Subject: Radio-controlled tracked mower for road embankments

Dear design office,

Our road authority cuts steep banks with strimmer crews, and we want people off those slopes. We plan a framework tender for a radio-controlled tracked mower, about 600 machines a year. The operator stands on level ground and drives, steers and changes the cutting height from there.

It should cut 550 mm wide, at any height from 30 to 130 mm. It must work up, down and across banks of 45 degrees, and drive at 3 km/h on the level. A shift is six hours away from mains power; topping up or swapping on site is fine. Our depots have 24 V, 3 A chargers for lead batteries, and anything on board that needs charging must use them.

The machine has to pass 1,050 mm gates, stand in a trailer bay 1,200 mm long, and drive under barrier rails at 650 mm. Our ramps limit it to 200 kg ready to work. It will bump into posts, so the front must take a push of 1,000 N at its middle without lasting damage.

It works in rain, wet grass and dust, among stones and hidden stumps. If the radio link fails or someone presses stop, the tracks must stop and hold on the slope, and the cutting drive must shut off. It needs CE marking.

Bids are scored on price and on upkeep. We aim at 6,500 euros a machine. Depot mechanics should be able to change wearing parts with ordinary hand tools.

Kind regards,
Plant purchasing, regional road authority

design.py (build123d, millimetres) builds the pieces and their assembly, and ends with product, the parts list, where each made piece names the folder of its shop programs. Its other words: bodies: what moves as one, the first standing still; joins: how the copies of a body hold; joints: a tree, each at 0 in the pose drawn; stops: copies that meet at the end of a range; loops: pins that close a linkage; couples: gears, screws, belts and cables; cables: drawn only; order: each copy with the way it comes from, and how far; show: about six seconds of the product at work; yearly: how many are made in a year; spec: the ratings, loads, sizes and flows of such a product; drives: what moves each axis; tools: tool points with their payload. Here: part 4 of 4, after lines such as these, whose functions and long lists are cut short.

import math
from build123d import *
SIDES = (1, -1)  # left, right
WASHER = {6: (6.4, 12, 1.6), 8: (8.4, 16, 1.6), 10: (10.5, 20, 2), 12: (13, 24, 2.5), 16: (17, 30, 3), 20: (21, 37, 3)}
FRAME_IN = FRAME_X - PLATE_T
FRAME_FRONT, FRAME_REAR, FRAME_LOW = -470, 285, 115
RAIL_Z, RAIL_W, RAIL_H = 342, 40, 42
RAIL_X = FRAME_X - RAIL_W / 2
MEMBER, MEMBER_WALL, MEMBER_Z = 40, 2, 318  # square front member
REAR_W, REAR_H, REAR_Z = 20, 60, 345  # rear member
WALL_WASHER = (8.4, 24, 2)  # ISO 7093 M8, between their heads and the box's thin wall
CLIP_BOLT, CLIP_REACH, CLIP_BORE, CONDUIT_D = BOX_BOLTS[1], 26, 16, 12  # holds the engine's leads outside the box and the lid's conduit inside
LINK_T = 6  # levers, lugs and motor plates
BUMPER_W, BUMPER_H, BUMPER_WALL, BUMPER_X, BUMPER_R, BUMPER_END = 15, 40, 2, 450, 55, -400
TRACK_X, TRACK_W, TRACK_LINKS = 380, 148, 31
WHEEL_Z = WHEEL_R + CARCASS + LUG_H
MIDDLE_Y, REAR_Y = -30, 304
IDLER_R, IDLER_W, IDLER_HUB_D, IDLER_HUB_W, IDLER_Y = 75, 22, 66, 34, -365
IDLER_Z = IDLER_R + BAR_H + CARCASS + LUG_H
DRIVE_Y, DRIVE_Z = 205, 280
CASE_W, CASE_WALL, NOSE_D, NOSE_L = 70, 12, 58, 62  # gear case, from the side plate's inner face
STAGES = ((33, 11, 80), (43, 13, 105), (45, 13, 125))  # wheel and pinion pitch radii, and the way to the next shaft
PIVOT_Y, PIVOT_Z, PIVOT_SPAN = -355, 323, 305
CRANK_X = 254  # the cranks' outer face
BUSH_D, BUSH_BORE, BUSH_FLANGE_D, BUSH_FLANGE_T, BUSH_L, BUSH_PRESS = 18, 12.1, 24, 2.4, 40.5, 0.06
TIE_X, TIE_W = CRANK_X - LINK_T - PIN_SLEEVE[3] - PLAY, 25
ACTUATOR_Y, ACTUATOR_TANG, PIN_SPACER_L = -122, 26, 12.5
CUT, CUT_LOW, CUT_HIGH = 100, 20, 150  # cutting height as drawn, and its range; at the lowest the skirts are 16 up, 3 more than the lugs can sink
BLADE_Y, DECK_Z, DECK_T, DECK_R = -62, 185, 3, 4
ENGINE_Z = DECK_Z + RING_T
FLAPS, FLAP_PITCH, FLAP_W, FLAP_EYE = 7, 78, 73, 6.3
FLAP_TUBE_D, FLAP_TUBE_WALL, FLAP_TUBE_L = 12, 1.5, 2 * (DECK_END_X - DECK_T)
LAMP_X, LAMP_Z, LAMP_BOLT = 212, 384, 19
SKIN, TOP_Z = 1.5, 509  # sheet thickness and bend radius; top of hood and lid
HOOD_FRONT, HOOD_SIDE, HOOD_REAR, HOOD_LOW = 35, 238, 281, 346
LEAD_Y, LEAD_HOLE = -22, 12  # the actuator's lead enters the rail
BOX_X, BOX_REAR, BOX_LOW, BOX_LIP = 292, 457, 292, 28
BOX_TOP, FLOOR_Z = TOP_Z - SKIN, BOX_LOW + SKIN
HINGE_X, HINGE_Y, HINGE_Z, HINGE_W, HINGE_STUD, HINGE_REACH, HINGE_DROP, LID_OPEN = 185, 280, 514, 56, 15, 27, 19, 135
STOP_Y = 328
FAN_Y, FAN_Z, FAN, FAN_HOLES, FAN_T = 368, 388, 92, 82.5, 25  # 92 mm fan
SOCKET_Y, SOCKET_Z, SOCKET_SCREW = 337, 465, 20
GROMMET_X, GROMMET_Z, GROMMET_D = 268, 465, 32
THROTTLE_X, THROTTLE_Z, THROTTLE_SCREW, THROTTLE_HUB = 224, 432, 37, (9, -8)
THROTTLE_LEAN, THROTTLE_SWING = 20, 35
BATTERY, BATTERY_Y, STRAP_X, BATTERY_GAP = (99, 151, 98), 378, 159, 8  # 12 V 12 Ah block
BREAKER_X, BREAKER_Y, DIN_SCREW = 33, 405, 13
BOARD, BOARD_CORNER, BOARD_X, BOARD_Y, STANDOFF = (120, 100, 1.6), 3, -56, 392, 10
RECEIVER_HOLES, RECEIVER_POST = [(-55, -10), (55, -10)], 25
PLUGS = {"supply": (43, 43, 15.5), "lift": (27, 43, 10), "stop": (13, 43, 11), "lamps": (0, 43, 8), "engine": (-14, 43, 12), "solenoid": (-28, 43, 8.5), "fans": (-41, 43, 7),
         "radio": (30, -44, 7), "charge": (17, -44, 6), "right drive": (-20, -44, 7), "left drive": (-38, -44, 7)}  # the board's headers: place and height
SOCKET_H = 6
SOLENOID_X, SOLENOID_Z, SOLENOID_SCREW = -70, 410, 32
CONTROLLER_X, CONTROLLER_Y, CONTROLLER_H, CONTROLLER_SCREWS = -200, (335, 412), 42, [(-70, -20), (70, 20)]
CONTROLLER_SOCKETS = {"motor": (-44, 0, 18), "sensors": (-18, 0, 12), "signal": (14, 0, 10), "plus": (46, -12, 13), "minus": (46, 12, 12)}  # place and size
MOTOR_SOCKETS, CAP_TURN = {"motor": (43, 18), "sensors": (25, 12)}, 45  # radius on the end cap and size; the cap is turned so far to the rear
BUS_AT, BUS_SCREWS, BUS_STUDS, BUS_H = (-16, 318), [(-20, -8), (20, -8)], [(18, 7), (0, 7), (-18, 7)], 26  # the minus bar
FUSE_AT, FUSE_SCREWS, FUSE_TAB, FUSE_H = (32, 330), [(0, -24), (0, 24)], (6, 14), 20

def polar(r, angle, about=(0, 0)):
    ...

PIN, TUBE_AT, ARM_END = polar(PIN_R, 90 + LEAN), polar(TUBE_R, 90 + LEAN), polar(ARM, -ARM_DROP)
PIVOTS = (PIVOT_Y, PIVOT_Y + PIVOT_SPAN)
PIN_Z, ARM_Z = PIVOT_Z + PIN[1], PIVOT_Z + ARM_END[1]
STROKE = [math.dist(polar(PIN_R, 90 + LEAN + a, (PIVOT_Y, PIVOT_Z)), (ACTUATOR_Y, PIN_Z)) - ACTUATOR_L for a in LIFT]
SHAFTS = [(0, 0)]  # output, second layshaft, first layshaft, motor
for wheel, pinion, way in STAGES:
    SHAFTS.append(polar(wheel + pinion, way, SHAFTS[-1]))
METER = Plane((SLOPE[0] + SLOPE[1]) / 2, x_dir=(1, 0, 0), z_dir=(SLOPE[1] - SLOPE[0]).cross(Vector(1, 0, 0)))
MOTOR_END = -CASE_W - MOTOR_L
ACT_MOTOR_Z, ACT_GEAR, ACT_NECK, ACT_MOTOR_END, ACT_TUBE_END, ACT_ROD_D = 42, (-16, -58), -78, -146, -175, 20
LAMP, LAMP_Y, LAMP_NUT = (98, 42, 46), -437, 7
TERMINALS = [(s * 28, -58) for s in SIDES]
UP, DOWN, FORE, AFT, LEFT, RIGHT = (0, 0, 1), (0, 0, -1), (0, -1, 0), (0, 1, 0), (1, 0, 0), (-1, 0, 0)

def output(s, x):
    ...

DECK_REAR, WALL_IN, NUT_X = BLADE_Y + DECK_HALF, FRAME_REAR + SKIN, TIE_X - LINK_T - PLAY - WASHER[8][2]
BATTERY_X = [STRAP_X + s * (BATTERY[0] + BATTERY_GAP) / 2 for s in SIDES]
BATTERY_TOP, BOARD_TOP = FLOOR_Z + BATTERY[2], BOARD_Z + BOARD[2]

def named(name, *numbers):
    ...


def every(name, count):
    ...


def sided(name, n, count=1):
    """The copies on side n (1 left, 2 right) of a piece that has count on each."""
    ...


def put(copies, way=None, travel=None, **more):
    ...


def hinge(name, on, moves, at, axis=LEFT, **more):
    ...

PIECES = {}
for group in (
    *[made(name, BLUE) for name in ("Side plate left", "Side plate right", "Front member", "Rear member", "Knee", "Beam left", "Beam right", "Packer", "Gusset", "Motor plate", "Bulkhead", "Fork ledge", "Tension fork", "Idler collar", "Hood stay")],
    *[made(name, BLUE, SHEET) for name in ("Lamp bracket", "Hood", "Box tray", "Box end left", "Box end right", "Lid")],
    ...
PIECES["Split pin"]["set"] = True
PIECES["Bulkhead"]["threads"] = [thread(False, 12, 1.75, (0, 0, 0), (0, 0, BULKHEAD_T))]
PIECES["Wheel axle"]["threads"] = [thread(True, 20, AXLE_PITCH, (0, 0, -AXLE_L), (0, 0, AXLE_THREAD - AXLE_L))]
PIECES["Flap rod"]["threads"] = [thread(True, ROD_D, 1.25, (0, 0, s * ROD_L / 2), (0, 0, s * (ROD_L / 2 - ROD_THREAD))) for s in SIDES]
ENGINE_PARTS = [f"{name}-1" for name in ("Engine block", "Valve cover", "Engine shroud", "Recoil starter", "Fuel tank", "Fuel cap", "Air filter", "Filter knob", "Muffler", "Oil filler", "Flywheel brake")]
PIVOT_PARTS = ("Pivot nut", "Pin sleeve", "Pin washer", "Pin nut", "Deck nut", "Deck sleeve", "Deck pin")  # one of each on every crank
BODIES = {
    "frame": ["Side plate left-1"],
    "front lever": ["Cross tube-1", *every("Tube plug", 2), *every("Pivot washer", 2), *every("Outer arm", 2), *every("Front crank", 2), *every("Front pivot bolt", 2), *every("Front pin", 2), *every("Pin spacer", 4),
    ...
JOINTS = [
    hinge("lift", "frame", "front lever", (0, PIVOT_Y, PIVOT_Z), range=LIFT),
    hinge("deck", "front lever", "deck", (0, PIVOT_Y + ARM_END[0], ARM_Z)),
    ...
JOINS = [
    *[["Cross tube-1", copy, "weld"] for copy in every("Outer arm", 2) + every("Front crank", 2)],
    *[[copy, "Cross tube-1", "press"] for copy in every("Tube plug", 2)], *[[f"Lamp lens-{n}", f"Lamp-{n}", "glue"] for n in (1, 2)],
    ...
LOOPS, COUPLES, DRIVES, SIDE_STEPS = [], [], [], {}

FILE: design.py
for n, (s, side) in enumerate(zip(SIDES, ("left", "right")), 1):
    out, back, plate, beam, case = (s, 0, 0), (-s, 0, 0), f"Side plate {side}-1", f"Beam {side}-1", f"Gear case {side}-1"
    shafts = [(f"{side} sprocket", f"Output shaft-{n}"), (f"{side} slow layshaft", f"Slow layshaft-{n}"), (f"{side} fast layshaft", f"Fast layshaft-{n}"), (f"{side} rotor", f"Motor rotor-{n}")]
    wheels = {f"{side} middle wheel": (2 * n - 1, MIDDLE_Y), f"{side} rear wheel": (2 * n, REAR_Y)}
    rings = lambda k: [f"Wheel bearing outer ring-{k}", f"Wheel bearing inner ring-{k}"]
    BODIES.update({name: [copy] for name, copy in shafts})
    BODIES[f"{side} sprocket"] += [f"{name}-{n}" for name in ("Sprocket key", "Sprocket hub", "Sprocket", "Sprocket washer", "Castle nut", "Split pin")] + sided("Sprocket bolt", n, 4)
    BODIES.update({name: [f"Wheel hub-{k}", *sided("Wheel disc", k, 2), *sided("Wheel bearing outer ring", k, 2)] for name, (k, y) in wheels.items()})
    BODIES.update({
        f"{side} idler": [f"Idler-{n}", *sided("Wheel bearing outer ring", 4 + n, 2)],
        f"{side} crank": [f"Rear crank-{n}", f"Rear pivot bolt-{n}", f"Rear pin-{n}", *[f"{name}-{2 * n}" for name in PIVOT_PARTS]],
        f"{side} tie rod": [f"Tie rod-{n}"], f"{side} actuator": [f"Actuator housing-{n}", f"Actuator tube-{n}"], f"{side} rod": [f"Actuator rod-{n}"]})
    JOINTS += [
        *[hinge(name, "frame", name, (s * (FRAME_IN - CASE_W / 2), DRIVE_Y + u, DRIVE_Z + v)) for (name, copy), (u, v) in zip(shafts, SHAFTS)],
        *[hinge(name, "frame", name, (s * TRACK_X, y, WHEEL_Z)) for name, (k, y) in wheels.items()],
        hinge(f"{side} idler", "frame", f"{side} idler", (s * TRACK_X, IDLER_Y, IDLER_Z)),  # its axle is clamped in the slot: through the window the screw sets it 12 forward or 26 back, and 21 back frees the track; that is no joint here
        hinge(f"{side} crank", "frame", f"{side} crank", (s * RAIL_X, PIVOTS[1], PIVOT_Z)),
        hinge(f"{side} tie rod", "front lever", f"{side} tie rod", (s * (TIE_X - LINK_T / 2), PIVOT_Y + PIN[0], PIN_Z)),
        hinge(f"{side} actuator swing", "frame", f"{side} actuator", (s * RAIL_X, ACTUATOR_Y, PIN_Z)),
        {"name": f"{side} actuator", "type": "slide", "on": f"{side} actuator", "moves": f"{side} rod", "at": [s * RAIL_X, ACTUATOR_Y + ACT_TUBE_END, PIN_Z], "axis": list(FORE), "range": STROKE}]
    LOOPS += [{"between": between, "at": [s * x, y, z], "axis": list(LEFT)} for between, x, y, z in (
        ([f"{side} rod", "front lever"], RAIL_X, PIVOT_Y + PIN[0], PIN_Z), ([f"{side} tie rod", f"{side} crank"], TIE_X - LINK_T / 2, PIVOTS[1] + PIN[0], PIN_Z), (["deck", f"{side} crank"], CRANK_X - LINK_T / 2, PIVOTS[1] + ARM_END[0], ARM_Z))]
    COUPLES += [{"follows": b[0], "drive": a[0], "ratio": -wheel / pinion, "between": [b[1], a[1]], "unit": True} for a, b, (wheel, pinion, way) in zip(shafts, shafts[1:], STAGES)]
    COUPLES += [{"follows": name, "drive": f"{side} sprocket", "between": [copy, f"Sprocket-{n}"], "belt": f"Track-{n}"} for name, copy in [(f"{side} idler", f"Idler-{n}"), *[(name, f"Wheel disc-{2 * k}") for name, (k, y) in wheels.items()]]]
    DRIVES += [{"joint": f"{side} sprocket", "by": [f"Motor stator-{n}", f"Motor rotor-{n}"], "rated": 73, "peak": 110, "speed": 524, "brake": True},
               {"joint": f"{side} actuator", "by": [f"Actuator tube-{n}", f"Actuator rod-{n}"], "rated": 1500, "peak": 2000, "speed": 8, "brake": True}]  # it holds by its self-locking screw
    JOINS += [*[[plate, copy, "weld"] for copy in ["Front member-1", "Rear member-1", f"Packer-{n}", f"Motor plate-{n}", f"Knee-{n}", *sided("Gusset", n, 2)]], [f"Knee-{n}", "Rear member-1", "weld"],
              *[[beam, copy, "weld"] for copy in [f"Packer-{n}", f"Bulkhead-{n}", f"Fork ledge-{n}", *sided("Gusset", n, 2)]], [f"Motor plate-{n}", f"Packer-{n}", "weld"], *[[copy, plate, "press"] for copy in sided("Pivot bush", n, 2)],
              *[[copy, f"{base}-{n}", "weld"] for name, base in (("Idler collar", "Tension fork"), ("Actuator lug", "Actuator foot")) for copy in sided(name, n, 2)],
              *[[nut, f"{name}-{n}", "weld"] for nut, name in zip(sided("Deck nut", n, 2), ("Front crank", "Rear crank"))]]
    gearmotor = [case, *[copy for name, copy in shafts], *sided("Output bearing", n, 2), *sided("Shaft bearing", n, 6), *[f"{name}-{n}" for name in ("Output seal", "Motor housing", "Motor cap", "Motor stator", "Motor brake", "Hall board")]]
    SIDE_STEPS[side] = {
        "weld": [{"group": f"{side} beam", "steps": [put(beam), put(f"Bulkhead-{n}", DOWN, 110), put(f"Fork ledge-{n}", DOWN, 40)]},
                 {"group": f"{side} side", "steps": [put(plate), put(f"Packer-{n}", out, 20), put(f"Motor plate-{n}", out, 20), put(f"@{side} beam", out, 30), put(sided("Gusset", n, 2), UP, 20)]}],
        "wheels": [
            put(sided("Pivot bush", n, 2), back, 50), put(f"Hood nut-{2 + n}", DOWN, 45),
            *[step for (name, (k, y)), axle in zip(wheels.items(), (3 * n - 1, 3 * n)) for step in (
                {"group": name, "steps": [put(f"Wheel hub-{k}"), put(f"Wheel disc-{2 * k - 1}", LEFT, 40), put(f"Wheel disc-{2 * k}", RIGHT, 40), put(rings(2 * k - 1), LEFT, 20), put(f"Hub spacer-{k}", RIGHT, 125), put(rings(2 * k), RIGHT, 20),
                                          put(f"Wheel collar-{2 * k - 1}", LEFT, 10), put(f"Wheel collar-{2 * k}", RIGHT, 10)]},
                put(f"@{name}", DOWN, 100), put(f"Wheel axle-{axle}", out, 170), put(f"Axle nut-{axle}", back, 20))],
            {"group": f"{side} fork", "steps": [put(f"Tension fork-{n}"), put(sided("Idler collar", n, 2), FORE, 40)]}, put(f"@{side} fork", FORE, 150),
            {"group": f"{side} idler", "steps": [put(f"Idler-{n}"), put(rings(7 + 2 * n), LEFT, 20), put(f"Idler spacer-{n}", RIGHT, 30), put(rings(8 + 2 * n), RIGHT, 20)]},
            put(f"@{side} idler", FORE, 130), put(f"Wheel axle-{3 * n - 2}", out, 170), put(f"Axle nut-{3 * n - 2}", back, 20),
            {"group": f"{side} tensioner", "steps": [put(f"Tension screw-{n}"), put(f"Tension nut-{n}", FORE, 50)]}, put(f"@{side} tensioner", path=[[0, 45, 0], [0, 0, -70]])],
        "actuator": [put(f"Rail grommet-{n}", UP, 12), {"group": f"{side} bracket", "steps": [put(f"Actuator foot-{n}"), put(sided("Actuator lug", n, 2), UP, 10)]}, put(f"@{side} bracket", UP, 20),
                     put(sided("Rail washer", n, 2), UP, 60), put(sided("Rail bolt", n, 2), UP, 80), put(sided("Rail nut", n, 2), DOWN, 45),
                     put([f"Actuator housing-{n}", f"Actuator tube-{n}", f"Actuator rod-{n}"], turn={"at": [s * RAIL_X, PIVOT_Y + PIN[0], PIN_Z], "axis": list(LEFT), "angle": 15}, path=[[0, 50, 0], [0, 0, 90]]),
                     put(f"Actuator bolt-{n}", back, 60), put(f"Actuator washer-{n}", out, 25), put(f"Actuator nut-{n}", out, 25)],
        "lift": [{"group": f"{side} crank", "steps": [put(f"Rear crank-{n}"), put(f"Deck nut-{2 * n}", out, 10)]}, put(f"@{side} crank", UP, 120),
                 put(f"Rear pivot bolt-{n}", out, 75), put(f"Pivot washer-{n}", FORE, 35), put(f"Front pivot bolt-{n}", out, 85), put(sided("Pivot nut", n, 2), back, 25),
                 put(sided("Pin spacer", n, 2), FORE, 25), put(f"Front pin-{n}", out, 95), put(f"Rear pin-{n}", out, 35), put(sided("Pin sleeve", n, 2), back, 35), put(f"Tie rod-{n}", back, 35), put(sided("Pin washer", n, 2), back, 30), put(sided("Pin nut", n, 2), back, 30)],
        "deck": [put(sided("Deck sleeve", n, 2), back, 20), put(sided("Deck pin", n, 2), back, 40)],
        "drive": [put(gearmotor, path=[[-s * 145, 0, 0], [0, 0, 150]]), put(sided("Gear case bolt", n, 4), out, 25), put(f"Sprocket key-{n}", list((output(s, 0) * Pos(X=1)).position - output(s, 0).position), 10),
                  {"group": f"{side} sprocket", "steps": [put(f"Sprocket hub-{n}"), put(f"Sprocket-{n}", back, 35), put(sided("Sprocket bolt", n, 4), out, 25)]}, put(f"@{side} sprocket", out, 90),
                  put(f"Sprocket washer-{n}", out, 30), put(f"Castle nut-{n}", out, 30), put(f"Split pin-{n}", list((output(s, 0) * Pos(Y=1)).position - output(s, 0).position), 32),
                  put(f"Track-{n}", in_place="wound")]}  # the endless track is levered on with the idler backed off


def both_sides(stage):
    return SIDE_STEPS["left"][stage] + SIDE_STEPS["right"][stage]


ORDER = [
    *both_sides("weld"), put("@left side"),
    put("Front member-1", RIGHT, 40), put("Rear member-1", RIGHT, 20), put("@right side", RIGHT, 40), put(every("Knee", 2), AFT, 20),
    put(every("Member sleeve", 4), FORE, 42), put(every("Box sleeve", 6), FORE, 22),
    *both_sides("wheels"),
    {"group": "front lever", "steps": [put("Cross tube-1"), put("Front crank-1", LEFT, 75), put("Front crank-2", RIGHT, 75), put("Outer arm-1", LEFT, 25), put("Outer arm-2", RIGHT, 25),
                                       put("Deck nut-1", LEFT, 10), put("Deck nut-3", RIGHT, 10), put("Tube plug-1", LEFT, 15), put("Tube plug-2", RIGHT, 15)]},
    put("@front lever", path=[[0, 260, 0], [0, 0, 200]]), *both_sides("actuator"), *both_sides("lift"),
    *both_sides("drive"),
    {"group": "deck", "steps": [
        put("Deck top-1"), put(every("Skirt", 2), DOWN, 50), put(["Engine ring-1", *every("Deck lug", 4)], UP, 20),
        {"group": "flaps", "steps": [put("Flap tube-1"), put("Flap spacer-1", LEFT, FLAP_TUBE_L), *[put(copy, LEFT, FLAP_TUBE_L) for k in range(1, FLAPS + 1) for copy in (f"Flap-{k}", f"Flap spacer-{k + 1}")]]},
        put("@flaps", DOWN, 100), put("Flap rod-1", LEFT, 600), put("Flap rod nut-1", LEFT, 15), put("Flap rod nut-2", RIGHT, 15),
        put("Rear guard-1", AFT, 20), put("Guard strip-1", AFT, 20), put(every("Guard bolt", 5), AFT, 25), put(every("Guard nut", 5), FORE, 15),
        put(ENGINE_PARTS + ["Crankshaft-1"], UP, 150), put(every("Engine bolt", 3), DOWN, 25), put("Blade key-1", [*polar(1, 30), 0], 10), put("Blade hub-1", DOWN, 65), put("Blade-1", DOWN, 40),
        put(every("Blade bolt", 2), DOWN, 20), put("Blade washer-1", DOWN, 20), put("Centre bolt-1", DOWN, 45)]},
    put("@deck", DOWN, 480), *both_sides("deck"),
    {"group": "bumper", "steps": [put("Bumper-1"), put(every("Bumper sleeve", 4), AFT, 20), put(every("Bumper plug", 2), AFT, 15)]},
    put("@bumper", FORE, 100), put(every("Bumper washer", 4), FORE, 10), put(every("Bumper bolt", 4), FORE, 85), put(sided("Bumper washer", 2, 4), AFT, 25), put(every("Bumper nut", 4), path=[[0, 16.4, 0], [0, 0, -40]]),
    *[put([f"Lamp-{n}", f"Lamp lens-{n}"], UP, 60) for n in (1, 2)], put(every("Lamp sleeve", 4), DOWN, 52), put(every("Lamp washer", 4), DOWN, 15), put(every("Lamp bolt", 4), DOWN, 55),
    put("Lamp bracket-1", UP, 100), put(every("Bracket washer", 2), UP, 10), put(every("Bracket bolt", 2), UP, 65),
    put(every("Bracket sleeve", 2), DOWN, 60), put(named("Bracket washer", 3, 4), DOWN, 20), put(every("Bracket nut", 2), DOWN, 20),
    {"group": "box", "steps": [
        put("Box tray-1"), put("Box end left-1", LEFT, 20), put("Box end right-1", RIGHT, 20), put(every("Hood stay", 2), FORE, 20), put(every("Hood nut", 2), DOWN, 10), put("Knob nut-1", FORE, 10), put(every("Box leaf nut", 4), AFT, 10), put(every("Grommet", 2), FORE, 10),
        put("Solenoid-1", AFT, 30), put(every("Solenoid screw", 2), FORE, 15), put(every("Solenoid nut", 2), AFT, 12),
        put("Charging socket-1", LEFT, 30), put(every("Socket screw", 2), LEFT, 15), put(every("Socket nut", 2), RIGHT, 12)]},
    put("@box", AFT, 80), put(every("Wall washer", 6), path=[[0, 90, 0], [0, 0, 200]]), put("Conduit clip-1", path=[[0, 30, 0], [0, 0, 200]]), put(every("Box bolt", 6), path=[[0, 90, 0], [0, 0, 200]]),
    *[put(copies, path=[[0, -17, 0], [16, 0, 0], [0, 5, 0], [0, 0, 200]]) for copies in (every("Box washer", 5), "Cable clip-1", named("Box nut", 2, 4, 6))],
    put(named("Box nut", 1, 3, 5), path=[[0, -17, 0], [0, 0, -70]]),
    put(["Breaker rail-1", "Minus bar-1", "Fuse holder-1"], UP, 60), put(every("Controller", 2), path=[[0, 5, 0], [0, 0, 220]]), put(every("Floor screw", 10), UP, 15), put(every("Floor nut", 10), DOWN, 12), put("Breaker-1", LEFT, 45),
    put(every("Board standoff", 4), UP, 20), put(every("Board screw", 4), DOWN, 10),
    {"group": "board", "steps": [put("Control board-1"), put(every("Receiver standoff", 2), UP, 10), put(every("Receiver screw", 2), DOWN, 10), put("Receiver-1", UP, 10), put(named("Receiver screw", 3, 4), UP, 10)]},
    put("@board", UP, 220), put(named("Board screw", 5, 6, 7, 8), UP, 10),
    put("Fan-1", RIGHT, 20), put("Fan-2", LEFT, 20), put(sided("Fan screw", 1, 4), LEFT, 15), put(sided("Fan screw", 2, 4), RIGHT, 15),
    put("Foam tape-1", path=[[0, 70, 0], [0, 0, 150]]), put(named("Foam pad", 1, 2), UP, 40), {"group": "battery", "steps": [put("Battery-2"), put("Foam block-1", LEFT, 10)]}, put("@battery", UP, 220), put("Battery-1", UP, 220),
    {"group": "strap", "steps": [put("Battery strap-1"), put(named("Foam pad", 3, 4), DOWN, 15)]}, put("@strap", UP, 120), put("Strap bolt-1", UP, 120), put("Strap nut-1", DOWN, 12), put(every("Cable tie", 2), in_place="tied"),
    {"group": "lid", "steps": [put("Lid-1"), put(["Stop button collar-1", "Stop button mushroom-1"], UP, 25), put("Stop button contacts-1", DOWN, 25), put("Voltmeter-1", METER.z_dir, 25),
                               *[put([f"Hinge box leaf-{n}", f"Hinge lid leaf-{n}"], UP, 35) for n in (1, 2)], put(every("Lid leaf nut", 4), DOWN, 12)]},
    put("@lid", UP, 220), put(every("Box leaf screw", 4), FORE, 15), put("Lid knob-1", AFT, 15),
    {"group": "hood", "steps": [put("Hood-1"), put(["Throttle strap-1", "Throttle body-1", "Throttle lever-1"], FORE, 20), put(every("Throttle screw", 2), FORE, 15), put(every("Throttle nut", 2), AFT, 12)]},
    put("@hood", UP, 180), put(every("Hood washer", 4), UP, 10), put(every("Hood bolt", 4), UP, 15),
]


def cable(d, colour, *points):
    """A point is (x, y, z) on the frame; a way may follow it, and a body's name stand before it."""
    through = []
    for point in points:
        body, point = (point[0], point[1:]) if isinstance(point[0], str) else ("frame", point)
        through.append([body, list(point[:3]), *[list(way) for way in point[3:]]])
    return {"d": d, "finish": f"{colour} rubber", "through": through}


def grommet(s, dx, dz):
    """Straight through the grommet, beside the other cables."""
    return [(s * (GROMMET_X + dx), y, GROMMET_Z + dz, AFT) for y in (FRAME_REAR - 5, FRAME_REAR + 11)]


def terminal(name, pole=0, row=0):
    """Where a wire enters one of the board's plugs from above; a cable with both cores enters the middle, in one of two rows."""
    u, v, height = PLUGS[name]
    return BOARD_X + u + pole, BOARD_Y + v + row * 2.5, BOARD_TOP + height


def on_controller(n, name):
    u, v, d = CONTROLLER_SOCKETS[name]
    return CONTROLLER_X + u, CONTROLLER_Y[n] + v, FLOOR_Z + CONTROLLER_H


def on_motor(s, name):
    return s * MOTOR_X, *polar(MOTOR_SOCKETS[name][0], 90 - CAP_TURN, (MOTOR_Y, MOTOR_Z)), (-s, 0, 0)


def engine_lead(dy, dz):
    """From the engine's plug in a loop for the lift, through the clip, and up behind the gear case."""
    x, y, z = CLIP_BOLT[0], FRAME_REAR - REAR_W - WASHER[8][2] - CLIP_BORE / 2 + dy, CLIP_BOLT[1] + CLIP_REACH + dz
    return [("deck", -122, BLADE_Y + 10 + dy, ENGINE_Z + 104 + dz, RIGHT), ("deck", -175, -75 + dy, 290 + dz), ("deck", -212 + dy, -30, 285 + dz), (-185 + dy, 70, 305 + dz), (-130 + dy, 180, 325 + dz), (-128 + dy, 232, 360 + dz),
            (x + 12, y, z, RIGHT), (x - 12, y, z, RIGHT), (dz - 248, y, z + 24), (dz - 274, y + 1, z + 56)]


def over(spot, rise, way=DOWN):
    return (*spot[:2], spot[2] + rise, way)


def rising(spot, rise=0):
    """A wire leaves this terminal upward, straight for so far."""
    return [over(spot, h, UP) for h in sorted({0, rise})]


def falling(spot, rise=0):
    return [over(spot, h) for h in sorted({0, rise}, reverse=True)]


ORANGE, RED, JET = "#f06a20", "#d42a2a", "black"
MOTOR_Y, MOTOR_Z, MOTOR_X = DRIVE_Y + SHAFTS[3][0], DRIVE_Z + SHAFTS[3][1], FRAME_IN + MOTOR_END
POLES = [(x + u, BATTERY_Y + v, BATTERY_TOP + 6) for x in BATTERY_X for u, v in TERMINALS]  # minus, plus, minus, plus
BREAKER_IN, BREAKER_OUT = ([(BREAKER_X + u, BREAKER_Y + v, FLOOR_Z + 47) for u in (9, -9)] for v in (-31, 31))  # battery, generator
STUDS = [(SOLENOID_X + u, WALL_IN + 24, SOLENOID_Z + 50) for u in (13, -13)]  # the plus of both sources, and the drives' plus
MINUS = [(BUS_AT[0] + u, BUS_AT[1] + v, FLOOR_Z + BUS_H) for u, v in BUS_STUDS]
CHARGE_FUSE, BOARD_FUSE = ([(FUSE_AT[0] + u * FUSE_TAB[0], FUSE_AT[1] + v * FUSE_TAB[1], FLOOR_Z + FUSE_H) for v in (-1, 1)] for u in SIDES)  # the charger's: to the battery, from the socket; the board's: from the source, to the load
CHARGE_PINS = [(BOX_X + SKIN - 22, SOCKET_Y + 7 * k, SOCKET_Z, RIGHT) for k in (-1, 0, 1)]  # minus, plus, inhibit
CONDUIT_END = (CLIP_BOLT[0] - 8, WALL_IN + WALL_WASHER[2] + WASHER[8][2] + CONDUIT_D / 2, CLIP_BOLT[1] + CLIP_REACH)
OVER_BUSH = PIVOT_Z + BUSH_D / 2 + 2.3  # the lamps' leads lie on the pivot bushes, inside the rails

# Rails. Sources: two 12 V 12 Ah blocks in series, 24 V, and the generator, 28 V 50 A, which charges them at constant voltage. Each has its own pole of the 63 A breaker, one wire a clamp,
#   so off or tripped it takes both away: the board dies, the engine stops, the brakes drop. Behind it they meet on the solenoid's first stud; every minus but the charger's ends in a ring lug on the minus bar.
#   Drive, 28 V 74 A rated and 110 A peak: through the 150 A solenoid to the two controllers; 16 mm2 where both motors' current runs, 10 mm2 to each.
#   Logic, 28 V 8 A: from the first stud through the 10 A fuse to the board. 5 V 0.1 A: the board's step-down converter, which bears 60 V and has a suppressor diode before it.
#   Charger, 3 A: from the socket through the 5 A fuse to the battery, with the breaker off. With it on, the charger's plug earths the inhibit pin, which holds solenoid, ignition and starter off.
# Track motors (37 A rated, 55 A peak): one controller each, orange three-core cable; Hall sensors, thermistor and brake: the same controller, black lead. Speed, direction and brake release: board to controller, low at rest.
#   Downhill they charge the battery; over 30 V the board slows them and then lets the brakes in.
# Actuators (1.7 A each): in parallel on the board's two lift relays. Lamps (1.3 A): lamp relay. Receiver: 5 V and one serial line. Voltmeter: on the stop button's feed.
# Solenoid (0.5 A) and fans (0.3 A, the right one in, the left one out): the board's transistor, on only while its watchdog is pulsed. Loss of radio, ten idle minutes or a battery under 22 V ends the pulses.
# Engine: generator and starter by a red and a black lead; start, ignition and brake wires to their relays. The ignition is earthed and the flywheel brake's magnet (0.5 A) is dead unless their relay is held, by the watchdog's other half.
# Stop button: in the conduit to the lid; it feeds the solenoid's coil and all relay coils, so that it cuts the drives, drops the brakes and stops the engine. Once it is released, the transmitter must arm the board again.
# Each lead ends in a keyed plug or a ring lug, and no plug of the board fits another's header.
CABLES = [
    cable(11, ORANGE, on_motor(1, "motor"), (MOTOR_X - 37, 233, 456, AFT), (MOTOR_X, 270, 456, LEFT), (224, 241, 458, LEFT), *grommet(1, -5, -4), (225, 333, 448, RIGHT), (96, 350, 444), (-22, 356, 412), (-130, 354, 380, RIGHT), (-207, 338, 384, RIGHT), *falling(on_controller(0, "motor"), 8)),
    cable(11, ORANGE, on_motor(-1, "motor"), (37 - MOTOR_X, 233, 456, AFT), (-MOTOR_X, 270, 456, RIGHT), (-224, 241, 458, RIGHT), *grommet(-1, -5, -4), (-244, 358, 441), *falling(on_controller(1, "motor"), 41)),
    cable(6, JET, on_motor(1, "sensors"), (MOTOR_X - 30, 209, 468, AFT), (MOTOR_X + 5, 248, 478, LEFT), (230, 248, 478, LEFT), *grommet(1, -4, 6), (236, 324, 480, RIGHT), (90, 345, 452), (-24, 352, 422), (-150, 350, 397, RIGHT), (-205, 346, 372), *falling(on_controller(0, "sensors"), 10)),
    cable(6, JET, on_motor(-1, "sensors"), (30 - MOTOR_X, 209, 468, AFT), (-MOTOR_X - 5, 248, 478, RIGHT), (-230, 248, 478, RIGHT), *grommet(-1, -4, 6), (-240, 356, 453), *falling(on_controller(1, "sensors"), 40)),
    *[cable(5, JET, (f"{side} actuator", s * RAIL_X, ACTUATOR_Y + ACT_GEAR[0] + 8, PIN_Z + ACT_MOTOR_Z + 8, AFT), (s * RAIL_X, -75, 418), (s * RAIL_X, -28, 381), (s * RAIL_X, LEAD_Y, RAIL_Z + 3, DOWN), (s * RAIL_X, LEAD_Y, RAIL_Z - 6, DOWN), (s * RAIL_X, 2, 316, AFT),
            (s * RAIL_X, 55, 316, AFT), (s * RAIL_X, 80, 350, UP), (s * RAIL_X, 86, 445), (s * 275, MOTOR_Y, 498, AFT), *grommet(s, 3.5, 7.5), (s * 245, 340, 482), (s * 100 - 64, 394, 454), *falling(terminal("lift", row=s), 30))
      for s, side in zip(SIDES, ("left", "right"))],
    *[cable(4, JET, (s * LAMP_X, LAMP_Y + LAMP[1] / 2 - SOCKET_H, LAMP_Z - 14, AFT), (s * 222, -401, 354), (s * 245, -406, 336), (s * 266, -406, OVER_BUSH, (s, 0, 0)), *[(s * 287, y, OVER_BUSH, AFT) for y in (-386, -200, 52)], (s * 287, 86, 362, UP), (s * 285, 88, 449), (s * 283, MOTOR_Y, 499, AFT),
            *grommet(s, 9, 3), (s * 250, 350, 488), (s * 100 - 60, 406, 444), *falling(terminal("lamps", row=s), 40)) for s in SIDES],
    cable(6, RED, *engine_lead(-2.5, 3.5), *grommet(-1, 4, -0.5), (-242, 353, 434), (-120, 374, 408), (-22, 374, 400), *falling(BREAKER_IN[1], 18)),
    cable(6, JET, *engine_lead(0, -4), *grommet(-1, 6.3, -6.8), (-240, 334, 430), (-120, 338, 374), (-45, 336, 368), *falling(MINUS[1], 12)),
    cable(3, JET, *engine_lead(4.5, 3), *grommet(-1, 0.5, -10.8), (-240, 335, 418), (-123, 410, 403), *falling(terminal("engine"), 55)),
    # The throttle's Bowden cable hangs in a loop: 380 long, where the lowest cut needs 280
    cable(5, JET, (THROTTLE_X + THROTTLE_HUB[0] - 14, HOOD_FRONT - 7.5, THROTTLE_Z + THROTTLE_HUB[1] - 28, DOWN), (216, 22, 315), (208, -30, 262), (208, -100, 262), (212, -128, 315), ("deck", 145, BLADE_Y - 40, ENGINE_Z + 170, RIGHT)),
    # So does the stop button's conduit, up to its clip: 460 long, where the open lid needs 380
    cable(CONDUIT_D, JET, ("lid", 0, STOP_Y, BOX_TOP - 52, DOWN), (26, 344, 418), (48, 394, 420), (27, 430, 430), (-76, 420, 436), (-128, 378, 423), (-138, 322, 404), (CLIP_BOLT[0] + 8, *CONDUIT_END[1:], RIGHT), (*CONDUIT_END, RIGHT)),
    cable(5, JET, (*CONDUIT_END, RIGHT), (-238, 311, 384), (-194, 375, 402), (-78, 418, 385), *falling(terminal("stop"), 38)),
    cable(2.5, RED, ("lid", *METER.from_local_coords((20, 0, -18)), -METER.z_dir), ("lid", -104, 380, 456), ("lid", -55, 345, 482), ("lid", -20, STOP_Y, BOX_TOP - 35, LEFT)),
    cable(7, RED, *rising(POLES[1]), (STRAP_X, POLES[1][1], BATTERY_TOP + 27, RIGHT), *falling(POLES[2])),
    cable(7, RED, *rising(POLES[3]), (64, 352, 424), *falling(BREAKER_IN[0], 38)),
    cable(7, JET, *rising(POLES[0]), (215, 305, 425), (70, 311, 436), (2, 324, 375), *falling(MINUS[0], 15)),
    *[cable(d, RED, *rising(out, 20), (out[0] - 20, 400, 428), (-46 - 4 * k, 340 + 6 * k, 488), *falling(STUDS[0])) for k, (d, out) in enumerate(zip((7, 6), BREAKER_OUT))],
    *[cable(6, RED, *rising(STUDS[1]), (-104, 312 + 8 * n, 484), (-158, y - 18, 430), *falling(on_controller(n, "plus"), 16)) for n, y in enumerate(CONTROLLER_Y)],
    *[cable(6, JET, *rising(MINUS[2]), (-40, 340, 344), (-108, (y + 350) / 2, 366 + 6 * n), *falling(on_controller(n, "minus"))) for n, y in enumerate(CONTROLLER_Y)],
    cable(5, RED, *rising(STUDS[0]), (-35, 306, 478), (5, 308, 420), *falling(BOARD_FUSE[0], 25)),
    cable(3, RED, *rising(BOARD_FUSE[1], 15), (8, 375, 350), (6, 424, 354), *falling(terminal("supply", 3.8), 14)),
    cable(3, JET, *rising(MINUS[1]), (0, 342, 351), (8, 380, 342), (4, 420, 344), *falling(terminal("supply", -3.8))),
    cable(4, JET, (SOLENOID_X, WALL_IN + 45, SOLENOID_Z + 22, AFT), (-76, 375, 415), *falling(terminal("solenoid"), 50)),
    cable(3, JET, CHARGE_PINS[0], (250, 326, 440), *falling(POLES[0], 10)),
    cable(3, RED, CHARGE_PINS[1], (200, 352, 435), (70, 356, 415), *falling(CHARGE_FUSE[1], 40)),
    cable(3, RED, *rising(CHARGE_FUSE[0], 60), (55, 314, 412), *falling(POLES[3])),
    cable(2.5, "#e8e8e8", CHARGE_PINS[2], (200, 360, 440), (40, 358, 408), *falling(terminal("charge"), 40)),
    *[cable(1.6, colour, (s * (BOX_X - FAN_T), FAN_Y + 20 + pole, FAN_Z + 44, (-s, 0, 0)), (s * 100 - 56, 440 + pole, 418), *falling(terminal("fans", pole, s), 35))
      for s in SIDES for pole, colour in ((1.25, RED), (-1.25, JET))],
    *[cable(4, "#2a50c8", *rising(terminal(plug), 12), (-115, 354 + 6 * n, 350), (-159, y, 376), *falling(on_controller(n, "signal"))) for n, (plug, y) in enumerate(zip(("left drive", "right drive"), CONTROLLER_Y))],
    cable(3, "#e0c020", *rising(terminal("radio"), 46), (terminal("radio")[0], 360, 370, AFT), (terminal("radio")[0], 372, BOARD_TOP + RECEIVER_POST + 28, DOWN)),
]

product = {
    "name": "Radio-controlled tracked mower, 550 mm cut",
    "yearly": 600,
    "pieces": PIECES,
    "bodies": BODIES,
    "joins": JOINS,
    "joints": JOINTS,
    "loops": LOOPS,
    "couples": COUPLES,
    "drives": DRIVES + [{"joint": "blade", "by": ["Engine block-1", "Crankshaft-1"], "rated": 12, "peak": 14, "speed": 16800}],
    "stops": [{"joint": "lid", "at": 0, "between": ["Lid-1", "Box tray-1"]}, {"joint": "lid", "at": LID_OPEN, "between": ["Hinge lid leaf-1", "Hinge box leaf-1"]}],
    "tools": [{"on": "Blade-1", "at": [0, BLADE_Y, CUT], "payload_kg": 0}],  # it carries no load
    "cables": CABLES,
    "order": ORDER,
    "show": [
        {"move": {"left actuator": STROKE[1], "left sprocket": 120, "right sprocket": 120}, "seconds": 1},
        {"move": {"left actuator": STROKE[0], "throttle": -THROTTLE_SWING - THROTTLE_LEAN, "blade": 720}, "seconds": 1.5},
        {"move": {"left sprocket": 600, "right sprocket": 600, "blade": 2520}, "seconds": 2, "steady": True},
        {"move": {"left sprocket": 840, "right sprocket": 360, "blade": 3600, "left actuator": 0, "throttle": 0}, "seconds": 1.5}],
    "spec": {"size": [960, 930, 560], "grams": 170000, "volts": 24,
             # A 45 degree climb takes 65 N m a track, inside the gearmotors' 73; on the level they give 3 km/h.
             "loads": [{"joint": "left sprocket", "newton_metres": 65}, {"joint": "blade", "newton_metres": 14}, {"on": "Bumper-1", "newtons": 1000, "way": list(AFT), "at": [0, FRAME_FRONT - BUMPER_W, MEMBER_Z]}]},
}
